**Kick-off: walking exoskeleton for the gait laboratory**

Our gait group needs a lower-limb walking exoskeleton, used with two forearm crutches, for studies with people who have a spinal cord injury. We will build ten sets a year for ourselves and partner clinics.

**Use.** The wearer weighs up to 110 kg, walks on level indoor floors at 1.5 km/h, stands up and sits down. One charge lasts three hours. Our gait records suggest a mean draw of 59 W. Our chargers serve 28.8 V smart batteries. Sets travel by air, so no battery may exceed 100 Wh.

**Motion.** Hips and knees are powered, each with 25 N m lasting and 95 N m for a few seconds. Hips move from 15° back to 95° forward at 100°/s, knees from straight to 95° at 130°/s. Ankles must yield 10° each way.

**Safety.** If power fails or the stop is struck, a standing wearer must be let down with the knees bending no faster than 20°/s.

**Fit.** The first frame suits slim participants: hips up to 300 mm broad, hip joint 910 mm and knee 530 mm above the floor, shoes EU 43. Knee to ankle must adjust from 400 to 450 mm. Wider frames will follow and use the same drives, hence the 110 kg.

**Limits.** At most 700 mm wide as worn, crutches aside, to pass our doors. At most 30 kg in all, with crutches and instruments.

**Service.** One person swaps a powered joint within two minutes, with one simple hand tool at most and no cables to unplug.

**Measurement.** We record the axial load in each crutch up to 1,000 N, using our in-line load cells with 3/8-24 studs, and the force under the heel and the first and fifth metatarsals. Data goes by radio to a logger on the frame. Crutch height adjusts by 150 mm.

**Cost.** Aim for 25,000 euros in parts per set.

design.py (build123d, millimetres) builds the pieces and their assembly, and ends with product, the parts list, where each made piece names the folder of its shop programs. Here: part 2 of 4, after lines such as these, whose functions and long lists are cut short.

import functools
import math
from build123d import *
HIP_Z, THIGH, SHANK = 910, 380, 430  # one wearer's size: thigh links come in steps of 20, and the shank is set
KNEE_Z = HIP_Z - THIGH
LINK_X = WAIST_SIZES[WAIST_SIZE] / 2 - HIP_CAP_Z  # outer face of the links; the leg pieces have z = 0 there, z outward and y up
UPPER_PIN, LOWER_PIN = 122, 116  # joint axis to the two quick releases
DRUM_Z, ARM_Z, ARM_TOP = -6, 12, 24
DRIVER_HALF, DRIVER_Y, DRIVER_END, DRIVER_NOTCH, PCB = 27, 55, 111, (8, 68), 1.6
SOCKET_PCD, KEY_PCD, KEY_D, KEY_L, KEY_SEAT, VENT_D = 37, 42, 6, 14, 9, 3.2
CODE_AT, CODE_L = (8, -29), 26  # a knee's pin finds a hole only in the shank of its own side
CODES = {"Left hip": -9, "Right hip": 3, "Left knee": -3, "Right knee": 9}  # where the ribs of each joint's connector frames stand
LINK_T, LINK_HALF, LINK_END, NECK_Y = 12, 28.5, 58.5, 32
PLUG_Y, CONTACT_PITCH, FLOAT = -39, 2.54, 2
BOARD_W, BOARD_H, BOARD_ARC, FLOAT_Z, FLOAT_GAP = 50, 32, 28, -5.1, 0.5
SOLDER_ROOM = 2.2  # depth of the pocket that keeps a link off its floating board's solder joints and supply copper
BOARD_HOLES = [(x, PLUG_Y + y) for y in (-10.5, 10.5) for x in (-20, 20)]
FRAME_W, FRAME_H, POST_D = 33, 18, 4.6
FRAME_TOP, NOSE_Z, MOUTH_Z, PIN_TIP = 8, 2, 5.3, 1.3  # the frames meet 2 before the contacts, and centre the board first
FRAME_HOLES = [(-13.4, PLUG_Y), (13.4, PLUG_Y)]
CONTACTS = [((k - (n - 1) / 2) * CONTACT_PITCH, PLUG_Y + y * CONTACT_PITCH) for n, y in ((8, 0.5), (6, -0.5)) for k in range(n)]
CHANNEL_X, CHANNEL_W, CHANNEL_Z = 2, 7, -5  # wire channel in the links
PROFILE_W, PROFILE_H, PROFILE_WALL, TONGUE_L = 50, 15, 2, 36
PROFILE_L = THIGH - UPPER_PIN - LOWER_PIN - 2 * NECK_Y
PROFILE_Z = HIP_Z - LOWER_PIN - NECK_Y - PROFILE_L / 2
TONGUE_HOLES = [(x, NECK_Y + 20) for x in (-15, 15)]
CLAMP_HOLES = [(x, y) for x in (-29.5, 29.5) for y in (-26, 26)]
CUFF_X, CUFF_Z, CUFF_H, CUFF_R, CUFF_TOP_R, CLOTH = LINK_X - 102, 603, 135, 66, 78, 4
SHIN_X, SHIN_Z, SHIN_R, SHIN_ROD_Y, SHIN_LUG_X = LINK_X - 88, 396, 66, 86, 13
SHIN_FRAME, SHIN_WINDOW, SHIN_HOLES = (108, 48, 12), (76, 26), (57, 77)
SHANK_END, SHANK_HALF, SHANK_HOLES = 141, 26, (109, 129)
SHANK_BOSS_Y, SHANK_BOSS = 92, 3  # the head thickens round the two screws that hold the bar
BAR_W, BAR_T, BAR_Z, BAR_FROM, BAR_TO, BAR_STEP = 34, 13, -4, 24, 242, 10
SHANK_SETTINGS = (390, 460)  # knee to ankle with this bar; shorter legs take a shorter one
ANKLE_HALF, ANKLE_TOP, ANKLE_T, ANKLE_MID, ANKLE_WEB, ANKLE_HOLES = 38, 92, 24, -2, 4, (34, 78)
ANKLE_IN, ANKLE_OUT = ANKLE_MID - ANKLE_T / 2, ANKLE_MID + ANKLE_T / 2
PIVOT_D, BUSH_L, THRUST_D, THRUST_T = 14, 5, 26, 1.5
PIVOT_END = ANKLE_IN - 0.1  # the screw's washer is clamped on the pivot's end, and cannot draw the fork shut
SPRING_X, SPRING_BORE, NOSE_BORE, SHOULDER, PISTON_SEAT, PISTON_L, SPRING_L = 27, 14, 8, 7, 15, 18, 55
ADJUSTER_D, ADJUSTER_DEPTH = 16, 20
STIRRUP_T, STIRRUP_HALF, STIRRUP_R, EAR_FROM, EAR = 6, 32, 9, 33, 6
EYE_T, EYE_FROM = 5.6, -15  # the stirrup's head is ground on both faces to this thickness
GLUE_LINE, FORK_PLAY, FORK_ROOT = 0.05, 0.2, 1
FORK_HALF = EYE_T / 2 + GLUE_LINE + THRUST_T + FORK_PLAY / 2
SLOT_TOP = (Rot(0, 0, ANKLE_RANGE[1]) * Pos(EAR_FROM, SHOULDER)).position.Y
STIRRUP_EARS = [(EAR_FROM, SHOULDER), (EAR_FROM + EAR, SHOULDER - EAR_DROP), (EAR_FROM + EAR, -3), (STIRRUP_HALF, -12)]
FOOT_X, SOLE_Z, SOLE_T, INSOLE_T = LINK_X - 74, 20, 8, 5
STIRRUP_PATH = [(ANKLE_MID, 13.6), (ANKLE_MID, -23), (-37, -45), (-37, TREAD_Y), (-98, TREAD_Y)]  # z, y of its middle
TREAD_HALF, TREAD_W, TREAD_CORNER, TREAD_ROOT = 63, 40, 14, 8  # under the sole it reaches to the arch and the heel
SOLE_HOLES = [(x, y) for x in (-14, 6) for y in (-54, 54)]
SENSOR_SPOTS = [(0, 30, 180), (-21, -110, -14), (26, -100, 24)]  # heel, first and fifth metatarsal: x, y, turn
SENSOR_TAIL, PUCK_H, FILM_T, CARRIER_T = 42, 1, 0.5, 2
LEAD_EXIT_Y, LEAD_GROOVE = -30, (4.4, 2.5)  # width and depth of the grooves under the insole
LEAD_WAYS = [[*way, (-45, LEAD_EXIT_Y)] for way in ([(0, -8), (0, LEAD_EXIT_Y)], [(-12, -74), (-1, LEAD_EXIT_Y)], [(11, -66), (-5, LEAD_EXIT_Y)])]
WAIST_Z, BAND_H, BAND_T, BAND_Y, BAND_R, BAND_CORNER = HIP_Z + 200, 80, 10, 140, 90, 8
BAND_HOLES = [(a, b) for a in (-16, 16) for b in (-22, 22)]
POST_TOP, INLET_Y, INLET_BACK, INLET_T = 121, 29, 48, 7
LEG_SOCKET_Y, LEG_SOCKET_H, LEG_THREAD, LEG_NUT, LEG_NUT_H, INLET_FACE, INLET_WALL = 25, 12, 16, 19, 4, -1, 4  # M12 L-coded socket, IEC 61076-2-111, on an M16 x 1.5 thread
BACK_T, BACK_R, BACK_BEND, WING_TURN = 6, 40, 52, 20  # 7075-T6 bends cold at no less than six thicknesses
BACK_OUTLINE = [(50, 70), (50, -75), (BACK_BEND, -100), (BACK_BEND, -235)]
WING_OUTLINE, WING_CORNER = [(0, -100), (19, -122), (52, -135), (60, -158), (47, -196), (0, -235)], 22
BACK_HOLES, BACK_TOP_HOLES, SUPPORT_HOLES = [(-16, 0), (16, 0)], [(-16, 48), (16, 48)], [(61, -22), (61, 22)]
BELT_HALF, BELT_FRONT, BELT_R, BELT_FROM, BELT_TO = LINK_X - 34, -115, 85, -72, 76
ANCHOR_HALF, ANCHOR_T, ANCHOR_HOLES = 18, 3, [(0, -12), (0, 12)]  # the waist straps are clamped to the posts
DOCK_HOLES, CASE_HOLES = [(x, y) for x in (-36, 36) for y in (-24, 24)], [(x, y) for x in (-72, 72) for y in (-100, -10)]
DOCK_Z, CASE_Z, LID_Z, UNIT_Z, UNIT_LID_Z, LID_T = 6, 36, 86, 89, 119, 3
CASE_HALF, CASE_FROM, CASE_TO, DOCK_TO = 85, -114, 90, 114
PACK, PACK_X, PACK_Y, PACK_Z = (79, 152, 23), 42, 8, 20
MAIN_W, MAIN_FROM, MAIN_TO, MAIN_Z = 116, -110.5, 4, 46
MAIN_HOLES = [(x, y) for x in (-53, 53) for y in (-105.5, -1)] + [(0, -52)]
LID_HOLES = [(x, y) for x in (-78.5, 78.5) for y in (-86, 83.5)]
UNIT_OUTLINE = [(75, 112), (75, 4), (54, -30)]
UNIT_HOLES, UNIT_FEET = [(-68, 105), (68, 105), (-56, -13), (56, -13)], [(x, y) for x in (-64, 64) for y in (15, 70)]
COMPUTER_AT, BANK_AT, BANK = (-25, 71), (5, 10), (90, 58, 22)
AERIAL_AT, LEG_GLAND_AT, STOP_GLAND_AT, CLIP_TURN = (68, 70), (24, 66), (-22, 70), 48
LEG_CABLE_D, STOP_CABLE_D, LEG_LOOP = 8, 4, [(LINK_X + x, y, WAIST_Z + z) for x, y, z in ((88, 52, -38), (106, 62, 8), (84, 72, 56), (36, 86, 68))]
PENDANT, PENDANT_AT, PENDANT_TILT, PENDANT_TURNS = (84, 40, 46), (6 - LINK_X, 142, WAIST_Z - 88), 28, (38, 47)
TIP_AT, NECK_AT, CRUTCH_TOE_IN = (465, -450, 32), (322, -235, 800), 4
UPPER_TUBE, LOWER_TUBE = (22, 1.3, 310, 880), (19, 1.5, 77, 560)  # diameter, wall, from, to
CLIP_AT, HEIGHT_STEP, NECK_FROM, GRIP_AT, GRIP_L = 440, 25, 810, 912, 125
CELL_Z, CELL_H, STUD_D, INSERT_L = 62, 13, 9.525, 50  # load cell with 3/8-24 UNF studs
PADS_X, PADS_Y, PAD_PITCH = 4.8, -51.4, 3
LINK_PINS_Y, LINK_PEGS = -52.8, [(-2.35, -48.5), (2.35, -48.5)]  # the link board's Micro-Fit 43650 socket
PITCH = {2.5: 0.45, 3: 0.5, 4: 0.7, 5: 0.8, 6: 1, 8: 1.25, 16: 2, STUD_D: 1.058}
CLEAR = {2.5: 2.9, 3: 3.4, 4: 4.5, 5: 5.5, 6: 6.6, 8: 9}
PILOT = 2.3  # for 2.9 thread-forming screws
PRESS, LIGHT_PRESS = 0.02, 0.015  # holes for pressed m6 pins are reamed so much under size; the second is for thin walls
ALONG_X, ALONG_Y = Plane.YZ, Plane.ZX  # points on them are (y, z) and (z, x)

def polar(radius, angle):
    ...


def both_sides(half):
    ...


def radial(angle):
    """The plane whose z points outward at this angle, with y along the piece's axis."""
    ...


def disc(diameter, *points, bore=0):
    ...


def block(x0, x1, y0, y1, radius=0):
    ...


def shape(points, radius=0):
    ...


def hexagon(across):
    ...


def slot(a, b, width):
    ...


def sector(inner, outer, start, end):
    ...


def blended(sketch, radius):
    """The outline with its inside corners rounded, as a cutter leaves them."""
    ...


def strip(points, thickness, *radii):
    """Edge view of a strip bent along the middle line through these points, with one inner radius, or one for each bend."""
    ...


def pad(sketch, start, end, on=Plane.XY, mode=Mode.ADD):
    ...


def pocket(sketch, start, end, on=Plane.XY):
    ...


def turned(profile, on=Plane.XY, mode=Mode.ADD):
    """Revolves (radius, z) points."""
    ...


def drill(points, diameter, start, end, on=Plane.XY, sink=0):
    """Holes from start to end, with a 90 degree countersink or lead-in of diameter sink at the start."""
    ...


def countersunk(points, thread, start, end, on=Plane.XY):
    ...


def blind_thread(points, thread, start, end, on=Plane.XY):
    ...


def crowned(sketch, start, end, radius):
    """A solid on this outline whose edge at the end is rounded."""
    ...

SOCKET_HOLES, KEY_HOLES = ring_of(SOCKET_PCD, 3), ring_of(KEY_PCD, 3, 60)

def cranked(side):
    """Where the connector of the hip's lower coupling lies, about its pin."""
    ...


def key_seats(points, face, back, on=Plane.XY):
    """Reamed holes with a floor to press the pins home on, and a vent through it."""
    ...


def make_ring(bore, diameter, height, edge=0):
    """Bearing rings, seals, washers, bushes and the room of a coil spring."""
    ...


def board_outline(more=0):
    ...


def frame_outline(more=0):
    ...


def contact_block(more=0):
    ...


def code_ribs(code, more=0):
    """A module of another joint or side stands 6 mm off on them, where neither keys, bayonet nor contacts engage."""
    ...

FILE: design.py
def female_frame(code):
    floor = FLOAT_Z + PCB
    with BuildPart() as frame:
        pad(frame_outline(), floor, FRAME_TOP)
        pocket(frame_outline(-1.5), NOSE_Z - 0.5, FRAME_TOP)
        chamfer(frame.faces().sort_by(Axis.Z)[-1].inner_wires()[0].edges(), 0.6)
        pad(code_ribs(code), NOSE_Z - 0.5, FRAME_TOP)
        pocket(contact_block(0.3), floor, FRAME_TOP)
        pocket(slot(*LINK_PEGS, 4), floor, floor + 2)
        drill(FRAME_HOLES, 1.7, floor, NOSE_Z)
    return frame.part


def male_frame(code):
    seat = ARM_Z - PCB
    with BuildPart() as frame:
        pad(frame_outline(-1.8), NOSE_Z, seat)
        chamfer(frame.edges().group_by(Axis.Z)[0], 1)
        pocket(code_ribs(code, 0.5), NOSE_Z, seat - 2)
        pad(board_outline() - block(-15.5, 15.5, PLUG_Y - 30, PLUG_Y - FRAME_H / 2 + 1), seat - 2, seat)
        pad(disc(POST_D + FLOAT - 0.3, *BOARD_HOLES), seat, ARM_Z - 0.2)  # locate the board
        pocket(contact_block(0.4), 0, seat)
        drill(BOARD_HOLES, CLEAR[2.5], seat - 2, ARM_Z)
    return frame.part


def make_left_hip_female_frame():
    return female_frame(CODES["Left hip"])


def make_left_hip_male_frame():
    return male_frame(CODES["Left hip"])


def make_right_hip_female_frame():
    return female_frame(CODES["Right hip"])


def make_right_hip_male_frame():
    return male_frame(CODES["Right hip"])


def make_left_knee_female_frame():
    return female_frame(CODES["Left knee"])


def make_left_knee_male_frame():
    return male_frame(CODES["Left knee"])


def make_right_knee_female_frame():
    return female_frame(CODES["Right knee"])


def make_right_knee_male_frame():
    return male_frame(CODES["Right knee"])


def make_female_connector():
    with BuildPart() as connector:
        pad(contact_block(), FLOAT_Z + PCB, MOUTH_Z)
        drill(CONTACTS, 1.5, MOUTH_Z, FLOAT_Z)
    return connector.part


def make_female_contacts():
    with BuildPart() as contacts:
        pad(disc(1.5, *CONTACTS), FLOAT_Z + PCB, MOUTH_Z)  # fourteen separate contacts, without their solder tails
        drill(CONTACTS, 1, MOUTH_Z, -1, sink=1.4)
    return contacts.part


def make_male_connector():
    with BuildPart() as connector:
        pad(contact_block(), MOUTH_Z + 0.5, ARM_Z - PCB)
        drill(CONTACTS, 1.5, MOUTH_Z, ARM_Z)
    return connector.part


def make_male_contacts():
    with BuildPart() as contacts:
        pad(disc(1.5, *CONTACTS), MOUTH_Z + 0.5, ARM_Z - PCB)  # fourteen separate contacts, without their solder tails
        pad(disc(1, *CONTACTS), PIN_TIP, MOUTH_Z + 0.5)
        chamfer(contacts.edges().group_by(Axis.Z)[0], 0.3)
    return contacts.part


def link_cover_outline():
    return block(-LINK_HALF, LINK_HALF, -LINK_END, 20, 8) - block(-40, 40, 0, 40) + disc(2 * LINK_HALF)


def make_link_cover():
    """Closes the link's inner side; its four posts let the connector board float."""
    with BuildPart() as cover:
        add(crowned(link_cover_outline(), -LINK_T, -LINK_T - 2.5, 1.5))
        pad(disc(POST_D + FLOAT + 2.4, *BOARD_HOLES), -LINK_T, FLOAT_Z)
        pad(disc(POST_D, *BOARD_HOLES), FLOAT_Z, FLOAT_Z + PCB + FLOAT_GAP)
        countersunk(BOARD_HOLES, 2.5, -LINK_T - 2.5, 0)
    return cover.part


def socket_seat():
    """Three screws hold the socket down, and three dowels in its notches take the torque."""
    countersunk(SOCKET_HOLES, 6, -LINK_T, 0)
    key_seats(KEY_HOLES, 0, -LINK_T)


def link_seat(crank, channel_to):
    """Pocket for the floating board, window for its frame, wire channel and holes for the socket."""
    plug, web = Plane(cranked(crank)), FLOAT_Z + PCB + FLOAT_GAP
    room = board_outline(FLOAT / 2 + 0.2)
    pocket(Sketch([room.face().fillet_2d(3.2, [v for v in room.vertices() if abs(math.hypot(v.X, v.Y) - BOARD_ARC + FLOAT / 2 + 0.2) < 0.01])]), -LINK_T, web, plug)
    pocket(frame_outline(FLOAT / 2 + 0.2), web, 0, plug)
    pocket(block(-FRAME_W / 2, FRAME_W / 2, PADS_Y - 4.4, PLUG_Y, 3.2), web, web + SOLDER_ROOM, plug)  # clears the solder joints
    drill(BOARD_HOLES, 2.5, web, 0, plug)
    pocket(slot((CHANNEL_X, -34), (CHANNEL_X, channel_to), CHANNEL_W), -LINK_T, CHANNEL_Z)
    pocket(block(-6.5, 7.5, -36, -24, 3.2), -LINK_T, CHANNEL_Z)  # the wires gather here
    socket_seat()


# ================================================================ thigh
def thigh_end(crank):
    # 7075 cracks when it is fusion welded, so the ends have bonded and screwed tongues
    half, inset = PROFILE_W / 2 - PROFILE_WALL - 0.1, (LINK_T - PROFILE_H) / 2 + PROFILE_WALL + 0.1
    neck = shape(both_sides([(LINK_HALF, 0), (LINK_HALF, 22), (PROFILE_W / 2 + 1.2, NECK_Y)]))
    with BuildPart() as end:
        pad(blended(cranked(crank) * link_cover_outline() + neck, 9), -LINK_T, 0)
        pad(shape(both_sides([(half, NECK_Y), (half, NECK_Y + TONGUE_L - 2), (half - 1, NECK_Y + TONGUE_L)])), inset - LINK_T, -inset)
        pocket(slot((half, NECK_Y + 3.2), (40, NECK_Y + 3.2), 6.4) + slot((-half, NECK_Y + 3.2), (-40, NECK_Y + 3.2), 6.4), -LINK_T, 0)  # corner reliefs
        link_seat(crank, NECK_Y + TONGUE_L + 5)
        drill(TONGUE_HOLES, 6, 0, -LINK_T)
    return end.part


def make_left_thigh_head():
    return thigh_end(1)


def make_right_thigh_head():
    return thigh_end(-1)


def make_thigh_lower_end():
    return thigh_end(0)


SIGHT_HOLES, SIGHT_D = [(0, way * (PROFILE_L / 2 - 12)) for way in (1, -1)], 5  # in the inner wall, over the wire channel
PROFILE_HOLES = [(x, way * (PROFILE_L / 2 + NECK_Y - y)) for way in (1, -1) for x, y in TONGUE_HOLES]


def make_thigh_profile():
    with BuildPart() as tube:
        Box(PROFILE_W, PROFILE_L, PROFILE_H)
        Box(PROFILE_W - 2 * PROFILE_WALL, PROFILE_L, PROFILE_H - 2 * PROFILE_WALL, mode=Mode.SUBTRACT)
        drill(PROFILE_HOLES, CLEAR[6], PROFILE_H / 2, 0)
        drill(SIGHT_HOLES, SIGHT_D, -PROFILE_H / 2, 0)
    return tube.part


def make_thigh_clamp():
    with BuildPart() as clamp:
        add(crowned(block(-34, 34, -37, 37, 6), 0.3, 26, 5))
        pocket(block(-PROFILE_W / 2 - 0.2, PROFILE_W / 2 + 0.2, -40, 40), 0, PROFILE_H / 2)
        pocket(block(-22, 22, -34, 34, 4), 0, 23)
        drill(CLAMP_HOLES, CLEAR[3], 0, 26)
        drill(CLAMP_HOLES, 6, 26, 4)
    return clamp.part


def cuff_cone(inner, outer, start, end):
    """Profile of a layer on the thigh's cone, so far outside the cuff's skin, between two heights."""
    r = [CUFF_R + (CUFF_TOP_R - CUFF_R) * z / CUFF_H for z in (start, end)]
    return [(r[0] + inner, start), (r[0] + outer, start), (r[1] + outer, end), (r[1] + inner, end)]


STRAP_FROM, STRAP_W, STRAP_T = 30, 50, 2
STRAP_OFF = 3  # the strap runs round cuff and shell together, so its axis lies half the shell's thickness outward


def make_thigh_shell():
    middle, level = LINK_X - LINK_T / 2 - CUFF_X, PROFILE_Z - CUFF_Z
    tips, thick = cuff_cone(-10, 0, -45, 190), cuff_cone(0, STRAP_OFF, STRAP_FROM - 2, level + 39)
    with BuildPart() as shell:
        turned(tips[:2] + thick[1:3] + tips[2:], Plane((STRAP_OFF, 0, 0), (-1, 0, 0), (0, 0, 1)))  # 6 thick from strap to saddle, 3 at the tips
        pad(shape(both_sides([(14, -40), (54, 20), (60, 120), (26, 185)]), 12), 0, 100, ALONG_X, Mode.INTERSECT)
        pad(block(-34, 34, level - 37, level + 37, 6), 60, middle - 0.3, ALONG_X)  # saddle
        turned(cuff_cone(-40, 0, -45, 190), mode=Mode.SUBTRACT)
        pocket(block(-PROFILE_W / 2 - 0.2, PROFILE_W / 2 + 0.2, 0, 200), middle - PROFILE_H / 2, middle, ALONG_X)
        drill([(x, level + y) for x, y in CLAMP_HOLES], PILOT, middle, middle - 16.5, ALONG_X)
    return shell.part


def thigh_wrap(layer, span):
    """A piece of cloth laid so many degrees round the thigh, with its middle on x."""
    revolve(Rot(0, 0, -span / 2) * (Plane.XZ * shape(layer)), Axis.Z, span)


THIGH_CUFF = cuff_cone(-CLOTH, 0, 0, CUFF_H)
THIGH_STRAP, THIGH_TAB = (cuff_cone(STRAP_OFF + k * STRAP_T, STRAP_OFF + (k + 1) * STRAP_T, STRAP_FROM, STRAP_FROM + STRAP_W) for k in (0, 1))
WRAP_SPAN, TAB_SPAN, TAB_CORNER = 357, 140, 15
CUFF_OPENS, STRAP_OPENS, TAB_AT = 60, 30, 40  # degrees from the outer side toward the front


def make_thigh_cuff():
    with BuildPart() as cuff:
        thigh_wrap(THIGH_CUFF, WRAP_SPAN)
    return cuff.part


def make_thigh_strap():
    with BuildPart() as strap:
        thigh_wrap(THIGH_STRAP, WRAP_SPAN)
    return strap.part


def make_thigh_hook_tab():
    """Hook tape, sewn for 75 mm to one end of the loop-faced strap; it grips 100 mm of the other."""
    with BuildPart() as tab:
        thigh_wrap(THIGH_TAB, TAB_SPAN + 2)
        for way in (1, -1):
            rounded = block(-way * 60, 0, STRAP_FROM - 0.05, STRAP_FROM + STRAP_W + 0.05, TAB_CORNER)
            pocket(block(-way * 20, way * 5, 0, CUFF_H) - rounded, CUFF_R, 2 * CUFF_R, radial(way * TAB_SPAN / 2))
    return tab.part


# ================================================================ shank, ankle and foot
SHIN_Y = KNEE_Z - LOWER_PIN - SHIN_Z


def shank_head(side):
    head = shape(both_sides([(13, CODE_AT[1] - 7), (LINK_HALF, -13), (LINK_HALF, 30), (SHANK_HALF, 52), (SHANK_HALF, SHANK_END - 3), (SHANK_HALF - 3, SHANK_END)]))
    with BuildPart() as link:
        pad(blended(head + block(0, side * (SHIN_ROD_Y + SHIN_FRAME[2] / 2), SHIN_Y - 12, SHIN_Y + 12, 5), 6.5), -LINK_T, 0)
        pad(head & block(-LINK_HALF, LINK_HALF, SHANK_BOSS_Y, SHANK_END), 0, SHANK_BOSS)
        pocket(block(-BAR_W / 2 - 0.05, BAR_W / 2 + 0.05, 30, SHANK_END + 10, 4.5), -LINK_T, BAR_Z)  # the bar slides here to set the length
        socket_seat()
        drill([(side * CODE_AT[0], CODE_AT[1])], KEY_D + 1, 0, -LINK_T, sink=KEY_D + 2.5)
        countersunk([(0, y) for y in SHANK_HOLES], 5, SHANK_BOSS, -LINK_T)
        countersunk([(side * x, SHIN_Y) for x in SHIN_HOLES], 6, 0, -LINK_T)
    return link.part


def make_left_shank_head():
    return shank_head(1)


def make_right_shank_head():
    return shank_head(-1)


def make_shank_bar():
    lowest, highest = (length - LOWER_PIN - y for length, y in zip(SHANK_SETTINGS, SHANK_HOLES[::-1]))
    with BuildPart() as bar:
        pad(block(-BAR_W / 2, BAR_W / 2, BAR_FROM, BAR_TO, 5), BAR_Z - BAR_T, BAR_Z)
        drill([(0, y) for y in (*ANKLE_HOLES, *range(lowest, highest + 1, BAR_STEP))], 5, BAR_Z - BAR_T, BAR_Z)
    return bar.part


SHIN_MID = SHIN_X - LINK_X + LINK_T  # middle of the shin frame, from the link's inner face
SHIN_THREAD_L = 9.5  # the hole next to the frame is drilled through, and tapped so deep


def make_shin_frame():
    (width, height, thick), (clear, high) = SHIN_FRAME, SHIN_WINDOW
    front, middle = SHIN_ROD_Y + thick / 2, SHIN_MID
    with BuildPart() as frame:
        pad(blended(block(middle - width / 2, middle + width / 2, -height / 2, height / 2, 7) + block(-30, 0, -12, 12), 4.5), front - thick, front)
        pad(block(-12, 0, -12, 12), SHIN_HOLES[0] - 9, front)
        pocket(block(middle - clear / 2, middle + clear / 2, -high / 2, high / 2, 4.5), 0, front)
        drill([(0, SHIN_ROD_Y)], 8 - PRESS, middle - width / 2, middle - width / 2 + 100.5, ALONG_X)
        drill([(0, z) for z in SHIN_HOLES[:1]], 6, 0, -12, ALONG_X)
        drill([(0, SHIN_HOLES[1])], 6, 0, -SHIN_THREAD_L, ALONG_X)
        drill([(0, SHIN_HOLES[1])], 6 - PITCH[6], 0, -12, ALONG_X)
    return frame.part


LUG_PROFILE = [(0, SHIN_R + 6), (6, SHIN_R + 6), (6, SHIN_ROD_Y + 9), (5, SHIN_ROD_Y + 10), (0, SHIN_ROD_Y + 10)]


def make_shin_lug():
    with BuildPart() as lug:
        turned(LUG_PROFILE)
        drill([(0, 0)], 4, SHIN_R, SHIN_ROD_Y + 10)
        drill([(0, SHIN_ROD_Y)], 8.1, -7, 7, ALONG_X)
    return lug.part


CALF_OFF = 2  # half the shell's thickness: the calf strap runs round the shell's outside, about an axis so far forward


def make_shin_shell():
    lugs = [(0, -SHIN_LUG_X), (0, SHIN_LUG_X)]
    with BuildPart() as shell:
        pad(Pos(0, -CALF_OFF) * sector(SHIN_R - 10, SHIN_R + CALF_OFF, 200, 340) - disc(2 * SHIN_R), -60, 60)
        pad(shape([(z, x) for x, z in both_sides([(30, -58), (44, 0), (32, 58)])], 14), -100, 0, ALONG_Y, Mode.INTERSECT)
        pad(disc(14, *lugs), -SHIN_R - 6, -SHIN_R, ALONG_Y)
        drill(lugs, 9, -50, -SHIN_R - 0.5, ALONG_Y)
        countersunk(lugs, 4, -SHIN_R - 0.5, -SHIN_R - 6, ALONG_Y)
    return shell.part


SHIN_PAD, CALF_STRAP = (CLOTH, 170, 370, -72, 66), (STRAP_T, 91.5, 448.5, -56, 26)  # thickness, two angles, two heights
CALF_TAB = (STRAP_T, 28, 195, -STRAP_W / 2, STRAP_W / 2)
EYE_ANGLES, EYE_D = (259.2, 280.8), 15.5  # the strap's eyes round the shell's bosses


def make_shin_pad():
    thick, start, end, low, high = SHIN_PAD
    with BuildPart() as cushion:
        pad(sector(SHIN_R - thick, SHIN_R, start, end), low, high)
    return cushion.part


def make_calf_strap():
    """Loop-faced; it opens behind the calf."""
    (thick, start, end, low, high), r = CALF_STRAP, SHIN_R + CALF_OFF
    with BuildPart() as strap:
        pad(sector(r, r + thick, start, end), low, high)
        for angle in EYE_ANGLES:
            pocket(disc(EYE_D), r - 2, r + thick, radial(angle))
    return strap.part


def make_calf_hook_tab():
    """Hook tape, sewn for 75 mm to one end of the strap; it grips 125 mm of the other."""
    (thick, start, end, low, high), r = CALF_TAB, SHIN_R + CALF_OFF + STRAP_T
    with BuildPart() as tab:
        pad(sector(r, r + thick, start, end), low, high)
        fillet(tab.edges().sort_by(SortBy.LENGTH)[:4], TAB_CORNER)
    return tab.part


def make_ankle_body():
    """Each piston comes to rest on the step of its bore with the foot level, so that one spring does not work against the other."""
    springs = [(ANKLE_MID, -SPRING_X), (ANKLE_MID, SPRING_X)]
    with BuildPart() as body:
        pad(shape(both_sides([(9, -THRUST_D / 2 - 1), (ANKLE_HALF, 2), (ANKLE_HALF, ANKLE_TOP)]), 2), ANKLE_IN, ANKLE_OUT)
        pocket(block(-BAR_W / 2 - 0.05, BAR_W / 2 + 0.05, BAR_FROM - 0.5, ANKLE_TOP + 10, 4.5), ANKLE_IN, BAR_Z)
        pocket(block(-15, 15, BAR_FROM, ANKLE_TOP + 10, 4.5), ANKLE_WEB, ANKLE_OUT)
        pocket(block(-20, SLOT_TOP, ANKLE_MID - FORK_HALF, ANKLE_MID + FORK_HALF, FORK_ROOT), -ANKLE_HALF, ANKLE_HALF, ALONG_X)
        drill([(0, 0)], PIVOT_D, ANKLE_OUT, ANKLE_IN, sink=PIVOT_D + 1)
        countersunk([(0, y) for y in ANKLE_HOLES], 5, ANKLE_WEB, ANKLE_IN)
        drill(springs, NOSE_BORE, ANKLE_TOP, SHOULDER, ALONG_Y)
        drill(springs, SPRING_BORE, ANKLE_TOP, SHOULDER + PISTON_SEAT, ALONG_Y)
        drill(springs, ADJUSTER_D, ANKLE_TOP, ANKLE_TOP - ADJUSTER_DEPTH, ALONG_Y)
    return body.part


PIVOT_PROFILE = [(0, PIVOT_END), (PIVOT_D / 2 - 0.42, PIVOT_END), (PIVOT_D / 2 - 0.02, PIVOT_END + 0.4), (PIVOT_D / 2 - 0.02, ANKLE_OUT), (10, ANKLE_OUT),
                 (10, ANKLE_OUT + 1.5), (9, ANKLE_OUT + 2.5), (0, ANKLE_OUT + 2.5)]
PISTON_PROFILE = [(0, 0), (1, 0), (NOSE_BORE / 2 - 0.05, 1.2), (NOSE_BORE / 2 - 0.05, PISTON_SEAT), (SPRING_BORE / 2 - 0.15, PISTON_SEAT), (SPRING_BORE / 2 - 0.15, PISTON_L),
                  (3.8, PISTON_L), (3.8, PISTON_L + 5.5), (3.3, PISTON_L + 6), (0, PISTON_L + 6)]


def make_ankle_pivot():
    with BuildPart() as pin:
        turned(PIVOT_PROFILE)
        blind_thread([(0, 0)], 6, PIVOT_END, PIVOT_END + 12.4)
    return pin.part


def make_ankle_piston():
    with BuildPart() as piston:
        turned(PISTON_PROFILE)
    return piston.part


SPRING_D, SPRING_WIRE, SPRING_COILS, SPRING_PRELOAD = 13.6, 2.7, 13, 8  # 32 N/mm: the foot stays level up to 7 N m and meets its stop at 13


def make_ankle_spring():
    return make_ring(SPRING_D - 2 * SPRING_WIRE, SPRING_D, SPRING_L)


STIRRUP_HOLES = [(FOOT_X - LINK_X + x, y) for x, y in SOLE_HOLES]


def tread_outline():
    """From the tread's inner edge outward, to where its root radii run into the strip."""
    return blended(block(0, TREAD_W, -TREAD_HALF, TREAD_HALF, TREAD_CORNER) + block(10, TREAD_W + TREAD_ROOT + 0.2, -STIRRUP_HALF, STIRRUP_HALF), TREAD_ROOT)


def make_stirrup():
    end, level = STIRRUP_PATH[-1]
    with BuildPart() as stirrup:
        pad(strip([(y, z) for z, y in STIRRUP_PATH], STIRRUP_T, STIRRUP_R), -STIRRUP_HALF, STIRRUP_HALF, ALONG_X)
        pad(Pos(end, 0) * tread_outline(), level - STIRRUP_T / 2, level + STIRRUP_T / 2, ALONG_Y)
        pocket(block(-50, 50, SHOULDER, 20) - disc(2 * STIRRUP_PATH[0][1] - 0.2), -10, 10)
        pad(shape(both_sides(STIRRUP_EARS)), ANKLE_MID - STIRRUP_T / 2, ANKLE_MID + STIRRUP_T / 2)
        for way in (1, -1):
            pocket(block(-50, 50, EYE_FROM, 20), ANKLE_MID + way * EYE_T / 2, ANKLE_MID + way * STIRRUP_T)
        drill([(0, 0)], PIVOT_D + 2, -10, 10)  # H7
        drill(STIRRUP_HOLES, 5, -90, -75, ALONG_Y)
    return stirrup.part


def footprint(side, more=0, toe=-198):
    """Outline of the foot, grown by more; with the toe further back it is a level of the shoe's upper."""
    outer = [(24, 58), (34, 25), (35, -20), (42, -70), (46, -110), (38, -155), (18, -188)]
    inner = [(-24, -188), (-41, -155), (-45, -110), (-36, -70), (-31, -20), (-33, 25), (-24, 58)]
    short = lambda y: y if y > -20 else -20 + (y + 20) * (toe + 20) / -178
    slim = lambda x, y: x if toe < -150 or y > -20 else x * (0.62 + 0.38 * toe / -198)
    points = [(0, 68 + more)] + [(slim(x, y) + more, short(y)) for x, y in outer] + [(-4, toe - more)] + [(slim(x, y) - more, short(y)) for x, y in inner]
    with BuildSketch() as sketch:
        make_face(Edge.make_spline([Vector(side * x, y) for x, y in points], periodic=True, parameters=list(range(len(points) + 1))))
    return sketch.sketch


def sole_outline(side):
    """The same outline in straight lines and arcs, with a flat where the stirrup rises."""
    corners = [(25, 66), (25, -40), (41, -60), (47, -110), (27, -195), (-34, -195), (-47, -110), (-34, -24), (-32, 66)]
    return shape([(side * x, y) for x, y in corners], 28)


def sole_plate(side):
    with BuildPart() as plate:
        pad(sole_outline(side), 0, SOLE_T)
        countersunk([(side * x, y) for x, y in SOLE_HOLES], 5, SOLE_T, 0)
    return plate.part


def make_left_sole_plate():
    return sole_plate(1)


def make_right_sole_plate():
    return sole_plate(-1)


def sensor_places(side):
    return [Pos(side * x, y) * Rot(0, 0, side * turn) for x, y, turn in SENSOR_SPOTS]


def key_outline(more=0):
    return disc(24 + 2 * more) + block(-5 - more, 5 + more, 0, SENSOR_TAIL + more, 2 + more)


def insole(side):
    """Sensors and leads lie underneath, against the sole plate, so that the foot meets only a smooth face that can be wiped."""
    width, depth = LEAD_GROOVE
    ways = [[(side * x, y) for x, y in way] for way in LEAD_WAYS]
    with BuildPart() as sole:
        pad(sole_outline(side), 0, INSOLE_T)
        for place in sensor_places(side):
            pocket(place * key_outline(0.3), 0, PUCK_H + FILM_T + CARRIER_T)
        for way in ways:
            pocket(strip(way, width, 6), 0, depth)
    return sole.part


def make_left_insole():
    return insole(1)


def make_right_insole():
    return insole(-1)


def make_sensor_carrier():
    with BuildPart() as carrier:
        pad(key_outline(), PUCK_H + FILM_T, PUCK_H + FILM_T + CARRIER_T)
    return carrier.part


def make_force_sensor():
    with BuildPart() as film:
        pad(disc(18.3) + block(-3.8, 3.8, 0, SENSOR_TAIL), PUCK_H, PUCK_H + FILM_T)
        pad(disc(12), 0, PUCK_H)  # puck
    return film.part


def shoe_sole(side):
    end = LINK_X + STIRRUP_PATH[-1][0] - FOOT_X - 0.5
    with BuildPart() as sole:
        add(crowned(footprint(side, 10), SOLE_Z, 0, 4))
        tread = block(side * end, side * (end + TREAD_W + 1), -TREAD_HALF - 0.5, TREAD_HALF + 0.5, TREAD_CORNER)
        pocket(blended(tread + block(0, side * 40.5, -STIRRUP_HALF - 0.5, STIRRUP_HALF + 0.5), TREAD_ROOT), SOLE_Z - STIRRUP_T - 1.5, SOLE_Z)
    return sole.part


SHOE_LEVELS = [(SOLE_Z, 9, -198), (42, 9, -194), (58, 8.5, -160), (76, 6, -105), (96, 3, -66), (112, 1, -52)]  # height, growth, toe
LACES = range(-66, -127, -15)


def shoe_upper(side):
    with BuildPart() as upper:
        loft([Pos(0, -1, z + 1.5) * footprint(side, more, toe) for z, more, toe in SHOE_LEVELS])
        pad(Sketch() + [slot((-side * 18, y), (side * 10, y), 5) for y in LACES], SOLE_Z + 20, 130, mode=Mode.INTERSECT)
        loft([Pos(0, 0, z) * footprint(side, more, toe) for z, more, toe in SHOE_LEVELS])
        loft([Pos(0, 0, z + (z > 100) - 2 * (z < 100)) * footprint(side, more - 3, toe) for z, more, toe in SHOE_LEVELS], mode=Mode.SUBTRACT)
        pocket(shape([(-44, 130), (-36, 50), (36, 50), (54, 130)], 8), side * 15, side * 70, ALONG_X)  # the collar dips under the stirrup
        pocket(shape([(-44, 130), (-22, 78), (28, 78), (54, 130)], 14), -side * 15, -side * 70, ALONG_X)
        pocket(shape([(20, 114), (76, 93), (76, 130), (20, 130)]), -60, 60, ALONG_X)  # and under the heel tendon
    return upper.part


def make_left_shoe_sole():
    return shoe_sole(1)


def make_right_shoe_sole():
    return shoe_sole(-1)


def make_left_shoe_upper():
    return shoe_upper(1)


def make_right_shoe_upper():
    return shoe_upper(-1)

# ================================================================ waist (z = 0 in the middle of the band)
BAND_PATH = [(way * (LINK_X + BAND_T / 2), y) for way, y in ((1, -LINK_HALF), (1, BAND_Y + BAND_T / 2), (-1, BAND_Y + BAND_T / 2), (-1, -LINK_HALF))]
BELT_BACK = BAND_Y - BACK_T


def band_point(side, angle):
    """A point on the middle line of the band's corner."""
    x, y = polar(BAND_R + BAND_T / 2, angle)
    return side * (LINK_X - BAND_R + x), BAND_Y - BAND_R + y


REAR_HOLES = BACK_HOLES + [(way * x, z) for way in (1, -1) for x, z in SUPPORT_HOLES]
CLIP_HOLES, RIGHT_CORNER = [band_point(side, CLIP_TURN) for side in (1, -1)], Pos(BAND_R - LINK_X, BAND_Y - BAND_R)
PENDANT_SEATS = [Plane(RIGHT_CORNER * radial(180 - a).location * Pos(0, 14 - BAND_H / 2, BAND_R + BAND_T)) for a in PENDANT_TURNS]


def make_waist_band():
    with BuildPart() as band:
        pad(strip(BAND_PATH, BAND_T, BAND_R), -BAND_H / 2, BAND_H / 2)
        fillet(band.edges().filter_by(Axis.X).group_by(Axis.Y)[0], BAND_CORNER)
        drill(BAND_HOLES, CLEAR[6], -250, 250, ALONG_X)
        drill([(z, x) for x, z in REAR_HOLES], 5, BAND_Y, BAND_Y + BAND_T, ALONG_Y)
        drill([(z, x) for x, z in DOCK_HOLES], 5, BAND_Y, BAND_Y + BAND_T, ALONG_Y)
        blind_thread(CLIP_HOLES, 4, BAND_H / 2, BAND_H / 2 - 8)
        for seat in PENDANT_SEATS:
            drill([(0, 0)], 4, 1, -BAND_T - 1, seat)
    return band.part


def waist_post(side):
    # screwed to the band, as 7075 is not fusion welded
    level = WAIST_Z - HIP_Z - UPPER_PIN
    with BuildPart() as post:
        pad(block(-LINK_HALF, LINK_HALF, -LINK_END, POST_TOP, 8), -LINK_T, 0)
        link_seat(0, INLET_Y)
        pocket(slot((CHANNEL_X, INLET_Y), (side * 40, INLET_Y), CHANNEL_W + 3), -LINK_T, CHANNEL_Z)
        drill([(x, level + y) for x, y in BAND_HOLES], 6, 0, -LINK_T)
        drill([(x, level + y) for x, y in ANCHOR_HOLES], 5, 0, -LINK_T)
        blind_thread([(side * x, INLET_Y + 12) for x in (-8, 18)], 3, -LINK_T, -LINK_T + 7)
    return post.part


def make_left_waist_post():
    return waist_post(1)


def make_right_waist_post():
    return waist_post(-1)


def cable_inlet(side):
    """Covers the post's wire channel and holds the leg cable's socket behind it."""
    y, flat, seat = LEG_SOCKET_Y, LEG_NUT / 2 + 0.15, INLET_FACE - INLET_WALL
    with BuildPart() as inlet:
        pad(block(-side * 14, side * 34, INLET_Y - 11, INLET_Y + 17, 3) - disc(2 * LINK_HALF + 0.6), -LINK_T - INLET_T, -LINK_T)
        add(crowned(block(side * 23.5, side * (INLET_BACK + 14), y - 13, y + 13, 4), INLET_FACE, -30, 3))
        pocket(disc(2 * LINK_HALF + 0.6), -30, 0)
        pocket(block(0, side * (LINK_HALF + 0.2), 0, 60), -LINK_T, 0)
        pocket(block(side * (LINK_HALF + 2), side * (INLET_BACK + 12), y - 11, y + 11, 3), -28, seat - LEG_NUT_H - 0.2)
        pocket(block(side * (LINK_HALF + 2), side * (INLET_BACK + 11.3), y - flat, y + flat), -28, seat)  # holds the socket's nut by its flats
        pocket(block(side * 26, side * 35, y - flat, y + flat), -28, CHANNEL_Z)
        drill([(side * INLET_BACK, y)], LEG_THREAD + 0.3, INLET_FACE, seat)
        drill([(side * x, INLET_Y + 12) for x in (-8, 18)], CLEAR[3], -20, -LINK_T)
    return inlet.part


def make_left_cable_inlet():
    return cable_inlet(1)


def make_right_cable_inlet():
    return cable_inlet(-1)


def make_leg_socket():
    with BuildPart() as socket:
        turned([(0, -10), (LEG_THREAD / 2, -10), (LEG_THREAD / 2, 0), (7.5, 0), (7.5, LEG_SOCKET_H), (6, LEG_SOCKET_H), (6, 2), (4, 2), (4, LEG_SOCKET_H - 1), (0, LEG_SOCKET_H - 1)])
        pad(hexagon(LEG_NUT) - disc(14), 0, 4)
    return socket.part


def wing_plane(way):
    """The front face of a wing of the back plate: x outward from the end of its bend, y up."""
    x, y = polar(BACK_R, 90 - WING_TURN)
    along = Vector(way * math.cos(math.radians(WING_TURN)), -math.sin(math.radians(WING_TURN)), 0)
    return Plane((way * (BACK_BEND + x), BELT_BACK - BACK_R + y, 0), along, along.cross(Vector(0, 0, 1)))


BELT_SLOTS = [(-36, 56), (36, 56)]


def wing_outline():
    with BuildSketch() as wing:
        add(shape(WING_OUTLINE))
        fillet(wing.vertices().sort_by(Axis.X)[2:], WING_CORNER)
    return wing.sketch


def make_back_plate():
    with BuildPart() as plate:
        pad(shape(both_sides(BACK_OUTLINE)), -BAND_Y, -BELT_BACK, Plane.XZ)
        for way in (1, -1):
            pad(Pos(way * BACK_BEND, BELT_BACK - BACK_R) * sector(BACK_R, BACK_R + BACK_T, 90, 90 - way * WING_TURN), WING_OUTLINE[-1][1], WING_OUTLINE[0][1])
            pad(wing_outline(), 0, -way * BACK_T, wing_plane(way))
        drill(BACK_HOLES + BACK_TOP_HOLES, CLEAR[5], -BAND_Y, -BELT_BACK, Plane.XZ)
        drill(BELT_SLOTS, 14, -BAND_Y, -BELT_BACK, Plane.XZ)
    return plate.part


BACK_PAD_OUTLINE, PAD_T = [(50, -74), *BACK_OUTLINE[2:]], 8


def make_back_pad():
    with BuildPart() as cushion:
        pad(shape(both_sides(BACK_PAD_OUTLINE)), 0, PAD_T)
    return cushion.part


def make_wing_pad():
    with BuildPart() as cushion:
        pad(wing_outline(), 0, PAD_T)
    return cushion.part


SUPPORT_FROM, SUPPORT_TO, SUPPORT_H, SUPPORT_TURN, SUPPORT_T, SUPPORT_CORNER = 52, 10, 116, 45, 3, 12


def make_side_support():
    x, y = BELT_HALF + SUPPORT_T / 2, BAND_Y - SUPPORT_T / 2
    narrow = Pos(BELT_HALF - BELT_R, BAND_Y - SUPPORT_T - BELT_R) * sector(20, 150, 90 - SUPPORT_TURN, 120)
    with BuildPart() as support:
        pad(strip([(SUPPORT_FROM, y), (x, y), (x, SUPPORT_TO)], SUPPORT_T, BELT_R), -SUPPORT_H / 2, SUPPORT_H / 2)
        for way in (1, -1):
            pocket(narrow, way * (BAND_H / 2 - 2), way * SUPPORT_H)
        fillet([edge for edge in support.edges() if edge.length < SUPPORT_T + 0.1 and abs(edge.center().Z) > SUPPORT_H / 2 - 1], SUPPORT_CORNER)
        drill(SUPPORT_HOLES, CLEAR[5], -BAND_Y, -BELT_BACK, Plane.XZ)
    return support.part


BELT_GAP, STRAP_LEAVES, STRAP_LAPS, ANCHOR_R = 1, 50, 25, 16  # degrees round the belt's near and far corner


def make_waist_belt():
    x, front, back = BELT_HALF - CLOTH / 2, BELT_FRONT + CLOTH / 2, BELT_BACK - CLOTH / 2
    with BuildPart() as belt:
        pad(strip(both_sides([(BELT_GAP, front), (x, front), (x, back)]), CLOTH, BELT_R - CLOTH), BELT_FROM, BELT_TO)
    return belt.part


def waist_strap_path(layer):
    """Middle line and inner radii of a strap, from its post across the belt's front."""
    r, corner, x = BELT_R + (layer + 0.5) * STRAP_T, BELT_HALF - BELT_R, LINK_X - LINK_T - STRAP_T / 2
    front, (near, far) = BELT_FRONT + BELT_R - r, (r * math.tan(math.radians(a / 2)) for a in (STRAP_LEAVES, STRAP_LAPS))
    tip = polar(far + 3, 180 - STRAP_LAPS)
    points = [(x, ANCHOR_HALF + 6), (x, front + (x - corner - near) * math.tan(math.radians(STRAP_LEAVES))), (corner + near, front), (-corner - far, front), (tip[0] - corner - far, front + tip[1])]
    return points, [ANCHOR_R, r - STRAP_T / 2, r - STRAP_T / 2]


def waist_strap(layer):
    """The hook strap lies over the loop strap for 220 mm, and the two tie the trunk to the frame."""
    points, radii = waist_strap_path(layer)
    with BuildPart() as strap:
        pad(strip(points, STRAP_T, *radii), -STRAP_W / 2, STRAP_W / 2)
        drill(ANCHOR_HOLES, CLEAR[5], BELT_HALF, LINK_X, ALONG_X)
    return strap.part


def make_waist_loop_strap():
    return waist_strap(0)


def make_waist_hook_strap():
    return waist_strap(1)


def make_strap_plate():
    with BuildPart() as plate:
        pad(block(-ANCHOR_HALF, ANCHOR_HALF, -STRAP_W / 2 - 2, STRAP_W / 2 + 2, 4), 0, ANCHOR_T)
        drill(ANCHOR_HOLES, CLEAR[5], 0, ANCHOR_T)
    return plate.part


def make_belt_hook_tab():
    with BuildPart() as tab:
        pad(block(BELT_R - BELT_HALF, BELT_HALF - BELT_R, STRAP_W / 2 + 1, BELT_TO, TAB_CORNER), 0, STRAP_T)
    return tab.part


def make_belt_keeper():
    with BuildPart() as keeper:
        pad(block(-10, 10, -58, 58, 3), 0, STRAP_T)
    return keeper.part


def make_strap_clip():
    with BuildPart() as clip:
        pad(block(-STRAP_W / 2 - 2, STRAP_W / 2 + 2, 0, STRAP_T + 1.5, 1) - block(-STRAP_W / 2, STRAP_W / 2, -1, STRAP_T), -3, 3, ALONG_X)
    return clip.part


def make_cable_clip():
    with BuildPart() as clip:
        pad(block(-6, 12, -6, 6, 2), 0, 3)
        pad(disc(14, (7, 13)), -6, 6, ALONG_Y)
        pocket(disc(LEG_CABLE_D - 0.2, (7, 13)) + shape([(9, 10), (12, 10), (15, 8), (15, 18), (12, 16), (9, 16)]), -6, 6, ALONG_Y)  # the cable snaps in from above
        drill([(0, 0)], CLEAR[4], 0, 3)
    return clip.part


# ================================================================ back unit (z = 0 on the band's rear face, z to the rear, y up)
DOCK_WINDOWS = [(-55, 55, -88, -48), (-55, 55, 48, 88)]


def make_dock_plate():
    with BuildPart() as plate:
        pad(block(-80, 80, -108, 104, 8) - [block(*window, 8) for window in DOCK_WINDOWS], 0, DOCK_Z)
        countersunk(DOCK_HOLES, 5, DOCK_Z, 0)
        drill(CASE_HOLES, 4, 0, DOCK_Z)
    return plate.part


def pack_section(more=0):
    return block(-PACK[2] / 2 - more, PACK[2] / 2 + more, -PACK[0] / 2 - more, PACK[0] / 2 + more, 4 + more)


LATCH_Y, BARB, LATCH_T = 107, 1.5, 3
PACK_KEY = 2, 3  # depth and width of the rib that lets a pack into its well one way round only


def make_battery_dock():
    with BuildPart() as dock:
        pad(block(-CASE_HALF, CASE_HALF, CASE_FROM, DOCK_TO + 10, 8) & block(-90, 90, CASE_FROM, DOCK_TO), DOCK_Z, CASE_Z)
        pocket(block(2.5 - CASE_HALF, CASE_HALF - 2.5, CASE_FROM + 2.5, PACK_Y - 4, 6) - disc(11, *CASE_HOLES), DOCK_Z + 2, CASE_Z)  # wiring room
        for x in (-PACK_X, PACK_X):
            pocket(Pos(PACK_Z, x) * pack_section(0.3), PACK_Y, DOCK_TO, ALONG_Y)
            pocket(block(PACK_Z - 4.1, PACK_Z + 4.1, x - 12.1, x + 12.1), PACK_Y - 5, PACK_Y, ALONG_Y)
            pocket(block(PACK_Z - 4.1, PACK_Z + 4.1, x - 22.2, x + 22.2), PACK_Y - 2, PACK_Y, ALONG_Y)
            pocket(block(x - 32, x + 32, PACK_Y + 10, DOCK_TO - 14, 8), DOCK_Z, PACK_Z)
            pocket(block(x - 11, x + 11, DOCK_TO - 40, DOCK_TO) - block(x - 10, x + 10, 0, DOCK_TO), PACK_Z, CASE_Z)  # frees the latch tongue
            face, edge = PACK_Z + PACK[2] / 2, x + PACK[0] / 2
            pocket(block(x - 10, x + 10, DOCK_TO - 40, DOCK_TO), face + 0.3 + LATCH_T, CASE_Z)
            rib = [(edge + 1, PACK_Y), (edge + 1, DOCK_TO), (edge - 1.5, DOCK_TO), (edge - PACK_KEY[0], DOCK_TO - 2), (edge - PACK_KEY[0], PACK_Y)]
            pad(shape(rib), PACK_Z - PACK_KEY[1] / 2, PACK_Z + PACK_KEY[1] / 2)
            pad(shape([(LATCH_Y, face + 0.4), (LATCH_Y, face - BARB), (LATCH_Y + 1, face - BARB), (LATCH_Y + 4.5, face + 0.4)]), x - 9, x + 9, ALONG_X)
            pad(shape([(DOCK_TO - 1, face + 0.6), (DOCK_TO + 9, CASE_Z + 2), (DOCK_TO + 9, CASE_Z + 4.5), (DOCK_TO - 3, face + LATCH_T)]), x - 9, x + 9, ALONG_X)  # thumb tab
        drill(CASE_HOLES, CLEAR[4], DOCK_Z, CASE_Z)
    return dock.part


def blades():
    return Sketch() + [block(-2.5, 2.5, x - 0.4, x + 0.4) for x in (-7.5, -2.5, 2.5, 7.5)]


def make_battery_pack():
    with BuildPart() as pack:
        pad(pack_section(), 0, PACK[1], ALONG_Y)
        fillet(pack.edges().group_by(Axis.Y)[-1], 3.5)
        pocket(blades(), 0, 7, ALONG_Y)
        pocket(block(PACK[0] / 2 - PACK_KEY[0] - 0.3, PACK[0], 0, DOCK_TO - PACK_Y + 1), -PACK_KEY[1] / 2 - 0.3, PACK_KEY[1] / 2 + 0.3)
        pocket(block(-10, 10, LATCH_Y - PACK_Y - 0.7, LATCH_Y - PACK_Y + 4.5), PACK[2] / 2 - 2, PACK[2])
    return pack.part


def make_battery_connector():
    with BuildPart() as connector:
        pad(block(-4, 4, -12, 12), -9, 0, ALONG_Y)
        pad(block(-4, 4, -22, 22), -2, 0, ALONG_Y)
        pad(blades(), 0, 6, ALONG_Y)
    return connector.part


def case_outline(more=0):
    return block(-CASE_HALF - more, CASE_HALF + more, CASE_FROM - more, CASE_TO + more, 8 + more)


def make_controller_case():
    floor = CASE_Z + 2.5
    with BuildPart() as case:
        pad(case_outline(), CASE_Z, LID_Z)
        pocket(case_outline(-2.5) - disc(9, *LID_HOLES), floor, LID_Z)
        pad(disc(7, *MAIN_HOLES), floor, MAIN_Z)
        drill(MAIN_HOLES, PILOT, MAIN_Z, CASE_Z + 1.5)
        drill(LID_HOLES, PILOT, LID_Z, LID_Z - 9)
        pad(disc(11, *CASE_HOLES), floor, floor + 2.2)
        drill(CASE_HOLES, CLEAR[4], CASE_Z, floor + 3)
        for way in (1, -1):
            pocket(block(way * 61, way * 79, -66, -42, 4), CASE_Z, floor)  # battery leads
        drill([LEG_GLAND_AT], 16.4, -90, 90, ALONG_X)  # M16 glands
        drill([AERIAL_AT], 6.5, -90, 90, ALONG_X)  # SMA bulkhead
        drill([STOP_GLAND_AT], 12.4, 70, 90, ALONG_X)  # M12 gland
        drill([STOP_GLAND_AT], 16.2, -70, -90, ALONG_X)  # 16 mm power switch
        pocket(block(MAIN_Z + 1, MAIN_Z + 16.5, -38.5, -21.5), CASE_FROM - 1, CASE_FROM + 3, ALONG_Y)  # RJ45
        pocket(Sketch() + [slot((56, x), (76, x), 2.5) for x in range(0, 60, 8)], CASE_FROM - 1, CASE_FROM + 3, ALONG_Y)  # vents
    return case.part


def make_controller_lid():
    with BuildPart() as lid:
        add(crowned(case_outline(), LID_Z, UNIT_Z, 2.5))
        pad(case_outline(-2.8) - case_outline(-4.4) - disc(10, *LID_HOLES), LID_Z - 2, LID_Z)
        pad(disc(8, *UNIT_FEET), LID_Z - 6, LID_Z)
        drill(UNIT_FEET, PILOT, UNIT_Z, LID_Z - 6)
        drill(LID_HOLES, CLEAR[3], LID_Z, UNIT_Z)
    return lid.part


def make_main_board():
    with BuildPart() as board:
        pad(block(-MAIN_W / 2, MAIN_W / 2, MAIN_FROM, MAIN_TO, 3), 0, PCB)
        drill(MAIN_HOLES, 3.2, 0, PCB)
        drill([(-35.7, -100.3), (-24.3, -100.3)], 3.25, 0, PCB)  # pegs of the RJ45 jack
    return board.part


def make_aerial():
    with BuildPart() as aerial:
        turned([(0, -9), (3.175, -9), (3.175, 0), (5.5, 0), (5.5, 12), (0, 12)])
        with Locations((0, 0, 12)):
            Sphere(7)
        turned([(0, 0), (6.5, 0), (6.5, 34), (5, 38), (4.2, 72), (3, 74), (0, 74)], Plane((0, 0, 12), z_dir=(0, 1, 1)))
    return aerial.part


def make_power_switch():
    with BuildPart() as switch:
        turned([(0, -20), (7, -20), (7, -10), (8, -10), (8, 0), (9, 0), (9, 0.8), (8.2, 1.5), (6.5, 1.5), (6.5, 1), (5.5, 1), (5.5, 1.5), (0, 1.5)])
    return switch.part


def make_panel_nut(bore, across, height):
    with BuildPart() as nut:
        pad(hexagon(across) - disc(bore), 0, height)
    return nut.part


def make_gland(thread, across, height, cable):
    with BuildPart() as gland:
        turned([(0, -8), (thread / 2, -8), (thread / 2, 0), (0.4 * across, 0), (0.4 * across, 5.5), (0.56 * across, 5.5), (0.56 * across, height - 6), (0.4 * across, height), (0, height)])
        pad(hexagon(across), 0, 3.5)
        drill([(0, 0)], cable, -8, height)
    return gland.part


COMPUTER_HOLES = [(COMPUTER_AT[0] + x, COMPUTER_AT[1] + y) for x in (-39, 19) for y in (-24.5, 24.5)]  # 58 x 49


def unit_outline(more=0):
    outline = shape(both_sides(UNIT_OUTLINE), 9)
    return offset(outline, more, mode=Mode.PRIVATE) if more else outline


def make_central_unit_case():
    floor, room = UNIT_Z + 2, unit_outline(-2)
    x, y = BANK_AT
    with BuildPart() as case:
        pad(unit_outline(), UNIT_Z, UNIT_LID_Z)
        pocket(room - disc(11, *UNIT_HOLES), floor, UNIT_LID_Z)
        pad(disc(6, *COMPUTER_HOLES), floor, floor + 5)
        pad(block(x - 47, x + 47, y - 31, y + 31, 8) - block(x - BANK[0] / 2 - 0.2, x + BANK[0] / 2 + 0.2, y - BANK[1] / 2 - 0.2, y + BANK[1] / 2 + 0.2, 6), floor, floor + 5)
        drill(COMPUTER_HOLES, 1.7, floor + 5, floor - 0.7)
        drill(UNIT_HOLES, PILOT, UNIT_LID_Z, UNIT_LID_Z - 9)
        drill(UNIT_FEET, CLEAR[3], UNIT_Z, floor)
        pocket(Sketch() + [slot((floor + 9, k), (floor + 22, k), 2.5) for k in range(-40, 41, 8)], 108, 114, ALONG_Y)  # vents
        pocket(block(floor + 6, floor + 16, x - 8, x + 8, 2), y - 42, y - 36, ALONG_Y)  # to the battery's charging socket
    return case.part


def make_central_unit_lid():
    x, y = BANK_AT
    with BuildPart() as lid:
        add(crowned(unit_outline(), UNIT_LID_Z, UNIT_LID_Z + LID_T, 2.5))
        pad(block(x - 30, x + 30, y - 18, y + 18, 6) - block(x - 28, x + 28, y - 16, y + 16, 4), UNIT_Z + 2 + BANK[2], UNIT_LID_Z)  # holds the battery down
        drill(UNIT_HOLES, CLEAR[3], UNIT_LID_Z, UNIT_LID_Z + LID_T)
        drill([BANK_AT], 16, UNIT_LID_Z + LID_T, UNIT_LID_Z, sink=20)  # to the battery's on/off button
    return lid.part


def make_computer():
    with BuildPart() as computer:
        pad(block(-42.5, 42.5, -28, 28, 3), 0, PCB)
        for box, height in (((24, 45, 10, 26), 13.5), ((27, 45, -8, 6), 16), ((27, 45, -26, -12), 16), ((-35, 16, 22, 27), 8.5), ((-21, -6, -3, 12), 2.4), ((-36, -27, -29, -22), 3.2)):
            pad(block(*box), PCB, PCB + height)
        drill([(x - COMPUTER_AT[0], y - COMPUTER_AT[1]) for x, y in COMPUTER_HOLES], 2.7, 0, PCB)
    return computer.part


def make_slab(length, width, height, radius):
    """Power bank, pouch cell and its foam."""
    with BuildPart() as slab:
        pad(block(-length / 2, length / 2, -width / 2, width / 2, radius), 0, height)
    return slab.part


# ---------------------------------------------------------------- stop pendant (z = 0 on its lid, z to the rear)
PENDANT_PLACE = Plane(PENDANT_AT, (-1, 0, 0), (0, 1, 0)).location * Rot(0, 0, -PENDANT_TILT)
BUTTON_X, HANGER_T, PENDANT_GLAND_Z, PENDANT_SCREWS = 20, 10, -15, [(-36, -14), (-36, 14), (0, -14), (0, 14)]


def pendant_outline(more=0):
    return block(-PENDANT[0] / 2 - more, PENDANT[0] / 2 + more, -PENDANT[1] / 2 - more, PENDANT[1] / 2 + more, 7 + more)


def make_pendant_case():
    band, skin, span = PENDANT_PLACE.inverse() * Pos(0, 0, WAIST_Z), BAND_R + BAND_T, (176 - PENDANT_TURNS[1], 184 - PENDANT_TURNS[0])
    with BuildPart() as case:
        add(crowned(pendant_outline(), -LID_T, -PENDANT[2] - 2, 4))
        pad(sector(BAND_R, skin + HANGER_T, *span), -BAND_H / 2 - 42, -BAND_H / 2, Plane(band * RIGHT_CORNER))  # bears under the band when the button is struck
        pad(sector(skin, skin + HANGER_T, *span), -BAND_H / 2, 22 - BAND_H / 2, Plane(band * RIGHT_CORNER))  # hanger
        pocket(pendant_outline(-2) - disc(9, *PENDANT_SCREWS) - block(-50, 50, PENDANT[1] / 2 - 4, 30), -PENDANT[2], -LID_T)
        drill([(0, PENDANT_GLAND_Z)], 12.4, -PENDANT[0] / 2, 3 - PENDANT[0] / 2, ALONG_X)  # M12 gland
        drill(PENDANT_SCREWS, PILOT, -LID_T, -11)
        for seat in PENDANT_SEATS:
            drill([(0, 0)], CLEAR[4], -1, HANGER_T + 1, Plane(band * seat.location))
    return case.part


def make_pendant_lid():
    with BuildPart() as lid:
        add(crowned(pendant_outline(), -LID_T, 0, 1))
        drill([(BUTTON_X, 0)], 16.2, -LID_T, 0)
        drill(PENDANT_SCREWS, CLEAR[3], -LID_T, 0)
    return lid.part


def make_stop_button_body():
    with BuildPart() as body:
        turned([(0, -28), (7.5, -28), (7.5, -9.5), (8, -9.5), (8, 0), (10, 0), (10, 4), (9, 5), (6.7, 5), (6.7, 0), (0, 0)])
        pad(block(-1.4, 1.4, -4.25, -3.75) + block(-1.4, 1.4, 3.75, 4.25), -33, -28)  # solder tabs
    return body.part


def make_stop_button_head():
    with BuildPart() as head:
        add(crowned(disc(34), 11, 24, 7))
        pad(disc(13.2), 4, 11)
    return head.part


# ================================================================ crutch (z along the tube from the tip's centre, -y forward)
def make_upper_tube():
    diameter, wall, start, end = UPPER_TUBE
    with BuildPart() as tube:
        pad(disc(diameter, bore=diameter - 2 * wall), start, end)
        drill([(CLIP_AT, 0)], 6.1, -20, 20, ALONG_Y)
        drill([(NECK_FROM + 25, 0)], PILOT, 0, 20, ALONG_Y)
    return tube.part


HEIGHT_HOLES = [CLIP_AT + k * HEIGHT_STEP for k in range(-4, 4)]


def make_lower_tube():
    diameter, wall, start, end = LOWER_TUBE
    with BuildPart() as tube:
        pad(disc(diameter, bore=diameter - 2 * wall), start, end)
        drill([(z, 0) for z in HEIGHT_HOLES], 6.1, -20, 20, ALONG_Y)
    return tube.part


STUB = (8, CELL_Z - 2)


def make_tip_tube():
    with BuildPart() as tube:
        pad(disc(LOWER_TUBE[0], bore=LOWER_TUBE[0] - 2 * LOWER_TUBE[1]), *STUB)
    return tube.part


INSERT_R = LOWER_TUBE[0] / 2 - LOWER_TUBE[1] - 0.05
INSERT_PROFILE = [(0, 0), (LOWER_TUBE[0] / 2, 0), (LOWER_TUBE[0] / 2, 2), (INSERT_R - 0.3, 2), (INSERT_R - 0.3, 4), (INSERT_R, 4), (INSERT_R, INSERT_L - 1), (INSERT_R - 0.6, INSERT_L), (0, INSERT_L)]


def make_cell_insert():
    with BuildPart() as insert:
        turned(INSERT_PROFILE)
        drill([(0, 0)], STUD_D, 0, 14)
        drill([(0, 0)], 8.5, 14, 17)
    return insert.part


def make_load_cell():
    with BuildPart() as cell:
        pad(disc(20), 0, CELL_H)
        pad(disc(STUD_D), -11, CELL_H + 11)
        pad(disc(4, (0, CELL_H / 2)), 0, 14, ALONG_X)
    return cell.part


def make_ferrule():
    with BuildPart() as ferrule:
        turned([(0, -6), (24, -6), (25, -4), (25, 10), (18, 40), (17, STUB[1] - 2), (15, STUB[1]), (LOWER_TUBE[0] / 2 - 0.25, STUB[1]), (LOWER_TUBE[0] / 2 - 0.25, STUB[0]), (0, STUB[0])])
        for angle in range(0, 360, 30):
            pad(shape([(23, 12), (25, 13), (19.4, 38), (17, 39)]), -1, 1, radial(angle))  # ribs
    return ferrule.part


DOME_R, SLEEVE_H = TIP_AT[2], 6


def make_tip_sleeve():
    with BuildPart() as sleeve:
        Sphere(DOME_R, arc_size2=0, align=(Align.CENTER, Align.CENTER, Align.MAX))
        pad(disc(2 * DOME_R), 0, SLEEVE_H)
        drill([(0, 0)], 48.5, SLEEVE_H, -SLEEVE_H)  # stretched 3% over the ferrule
    return sleeve.part


def make_tube_collar():
    start = UPPER_TUBE[2]
    with BuildPart() as collar:
        turned([(9.7, start - 8), (12.5, start - 8), (14, start - 5), (14, start + 14), (13, start + 16), (11.5, start + 16),
                (UPPER_TUBE[0] / 2 + 0.15, start + 15), (UPPER_TUBE[0] / 2 + 0.15, start), (9.7, start)])
    return collar.part
